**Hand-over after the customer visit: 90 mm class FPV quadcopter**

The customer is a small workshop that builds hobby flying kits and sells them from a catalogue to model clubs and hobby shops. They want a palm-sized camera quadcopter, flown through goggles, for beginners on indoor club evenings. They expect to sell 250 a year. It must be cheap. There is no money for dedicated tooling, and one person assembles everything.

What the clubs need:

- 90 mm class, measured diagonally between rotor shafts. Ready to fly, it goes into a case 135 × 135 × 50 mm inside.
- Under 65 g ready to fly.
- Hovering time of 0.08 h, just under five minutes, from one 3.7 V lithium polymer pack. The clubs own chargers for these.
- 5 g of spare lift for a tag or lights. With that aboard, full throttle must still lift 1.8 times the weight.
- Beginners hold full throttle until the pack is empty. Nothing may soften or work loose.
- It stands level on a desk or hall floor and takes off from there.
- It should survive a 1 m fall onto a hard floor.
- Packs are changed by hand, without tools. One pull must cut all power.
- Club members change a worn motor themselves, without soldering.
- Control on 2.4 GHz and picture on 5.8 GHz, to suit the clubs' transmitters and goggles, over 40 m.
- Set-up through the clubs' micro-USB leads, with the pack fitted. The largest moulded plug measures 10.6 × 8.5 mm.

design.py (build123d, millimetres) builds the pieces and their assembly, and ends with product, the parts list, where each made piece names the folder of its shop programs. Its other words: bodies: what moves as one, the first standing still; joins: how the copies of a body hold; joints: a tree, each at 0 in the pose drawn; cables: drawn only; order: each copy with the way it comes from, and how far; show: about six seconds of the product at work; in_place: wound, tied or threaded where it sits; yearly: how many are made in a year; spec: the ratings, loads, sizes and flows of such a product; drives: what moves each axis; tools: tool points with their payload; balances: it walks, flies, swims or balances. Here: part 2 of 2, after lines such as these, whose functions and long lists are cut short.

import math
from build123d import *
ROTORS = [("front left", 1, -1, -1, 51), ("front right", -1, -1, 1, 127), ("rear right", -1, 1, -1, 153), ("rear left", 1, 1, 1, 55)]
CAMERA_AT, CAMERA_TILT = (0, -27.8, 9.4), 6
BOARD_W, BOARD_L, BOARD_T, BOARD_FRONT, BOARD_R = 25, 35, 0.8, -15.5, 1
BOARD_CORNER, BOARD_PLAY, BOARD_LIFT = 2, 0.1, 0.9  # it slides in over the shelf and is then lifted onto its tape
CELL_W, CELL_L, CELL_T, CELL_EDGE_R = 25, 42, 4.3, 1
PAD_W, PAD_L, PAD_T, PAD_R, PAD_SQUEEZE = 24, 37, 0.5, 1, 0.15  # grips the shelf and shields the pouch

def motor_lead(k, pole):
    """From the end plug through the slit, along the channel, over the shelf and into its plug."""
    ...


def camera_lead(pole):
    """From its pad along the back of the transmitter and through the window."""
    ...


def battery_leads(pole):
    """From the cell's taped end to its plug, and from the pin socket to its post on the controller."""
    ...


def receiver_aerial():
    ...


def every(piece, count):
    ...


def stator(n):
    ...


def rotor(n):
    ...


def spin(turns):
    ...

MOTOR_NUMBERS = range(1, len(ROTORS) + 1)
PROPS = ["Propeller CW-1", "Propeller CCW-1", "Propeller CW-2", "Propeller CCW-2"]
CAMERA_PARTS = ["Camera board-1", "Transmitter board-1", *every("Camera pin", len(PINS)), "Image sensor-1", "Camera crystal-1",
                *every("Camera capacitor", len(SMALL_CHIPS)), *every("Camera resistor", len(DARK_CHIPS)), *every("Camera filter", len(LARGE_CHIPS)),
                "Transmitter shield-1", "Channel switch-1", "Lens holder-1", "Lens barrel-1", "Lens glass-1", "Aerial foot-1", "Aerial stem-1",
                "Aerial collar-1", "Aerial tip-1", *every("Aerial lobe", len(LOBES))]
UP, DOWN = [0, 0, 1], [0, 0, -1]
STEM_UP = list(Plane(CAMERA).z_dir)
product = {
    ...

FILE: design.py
    # Direct drive: 0.68 mN m per ampere and 6 A at stall. At full throttle a propeller takes 2.2 A at about 31000 rpm and lifts 30 g
    "drives": [{"joint": name, "by": [f"Motor can-{n}", f"Motor shaft-{n}"], "rated": 0.0014, "peak": 0.004, "speed": 31000 * 6}
               for n, (name, *_) in zip(MOTOR_NUMBERS, ROTORS)],
    # There is no payload mount: this is the camera's place, and 5 g is what the craft could lift besides
    "tools": [{"on": "Frame-1", "at": list(CAMERA_AT), "payload_kg": 0.005}],
    "balances": True,
    # Supply rails
    #   VBAT  3.7 V (4.2 full) from the cell: 3 A hovering, 9 A at full throttle (11.5 A at 4.2 V), and up to 24 A for 0.1 s as all four rotors spin up.
    #         It passes the A30 plug, 22 AWG leads and the posts into a plane of the controller; nothing in that way can trip
    #   +3V   3.0 V from regulator U4 on VBAT, 50 mA: processor U1, gyro and accelerometer U2, receiver U3, current amplifiers U6 to U9, status LED
    # Loads and inputs
    #   Motors 1 to 4: VBAT, 2.2 A each (2.8 A at 4.2 V), 6 A starting or stalled; two leads each to sockets J1 to J4, plus on pin 1 for both hands.
    #         MOSFETs Q1 to Q4 (5 milliohm, 0.2 W in a stall) switch them, with flyback diodes (2 A mean, 7 A repeated peak; they carry 1.5 A mean at most).
    #         U1 reads each motor's current on its own shunt, R12 to R15, through an amplifier, U6 to U9 (0.2 V an ampere).
    #         It allows the 6 A for 0.1 s, which warms leads by 3 K and coil by 10 K,
    #         then holds that motor to its plug's 3 A, and disarms if a propeller is still blocked after 0.5 s
    #   Camera and transmitter: VBAT, 0.3 A; two leads to socket J5
    #   Receiver: a quarter-wave wire from the controller's rear edge. There are no brakes and no encoders
    #   Micro-USB socket J6: data only, for set-up, behind TVS array U5. U1 watches the cell, warns at 3.4 V and lands at 3.1 V
    # Stop: resistors hold the gates low unless the firmware, which is loaded separately, drives them; pulling the battery plug cuts everything
    "cables": [
        *[motor_lead(k, pole) for k in range(len(ROTORS)) for pole in (1, -1)],
        *[camera_lead(pole) for pole in (1, -1)],
        *[lead for pole in (1, -1) for lead in battery_leads(pole)],
        receiver_aerial(),
    ],
    "order": [
        {"put": ["Frame-1"]},
        {"group": "controller", "steps": [
            {"put": ["Controller-1"]},
            {"put": [*every("Motor socket", 4), "Camera socket-1", *every("Battery post", 2)], "from": DOWN, "travel": 10},
            {"put": ["Strain relief-1"], "in_place": "poured"},
            {"put": ["Bulk capacitor-1", *every("Foam tape", 2)], "from": UP, "travel": 10}]},
        {"put": ["@controller"], "path": [[0, 0, -BOARD_LIFT], [0, BOARD_L + 5, 0]]},
        # Each motor goes down with its leads in the slit; they are laid in the channel from above, and the plug is slid on edge into the hatch
        *[{"put": stator(n) + rotor(n), "from": UP, "travel": 25} for n in MOTOR_NUMBERS],
        # The camera's plug goes through the window ahead of it
        {"put": CAMERA_PARTS, "from": STEM_UP, "travel": 25},
        # The five plugs now hang in the hatch, and a finger presses each up into its socket; only this last move is given
        {"put": [*every("Motor plug", 4), "Camera plug-1"], "from": DOWN, "travel": 12},
        {"put": PROPS, "from": UP, "travel": 15},
        {"group": "cell", "steps": [{"put": ["Cell-1"]}, {"put": ["Cell pad-1"], "from": UP, "travel": 5}]},
        {"put": ["@cell"], "path": [[0, 0, -PAD_SQUEEZE], [0, CELL_L, 0]]},
        {"put": ["Band-1"], "in_place": "wound"},  # stretched from peg to peg
        {"put": ["Battery socket-1"], "from": [0, 1, 0], "travel": 15},
        {"put": ["Battery plug-1"], "from": [1, 0, 0], "travel": 15},
    ],
    "show": [
        {"light": True, "seconds": 0.5},
        {"move": spin((1, 1, 1, 1)), "seconds": 1.2},
        {"move": spin((5, 5, 5, 5)), "seconds": 1.5, "steady": True},
        {"move": spin((8, 8, 10, 10)), "seconds": 1.5, "steady": True},
        {"move": spin((13, 11, 15, 13)), "seconds": 1.5, "steady": True},
    ],
    "spec": {"grams": 55, "volts": 3.7, "watts": 11, "run_hours": 0.08},
}
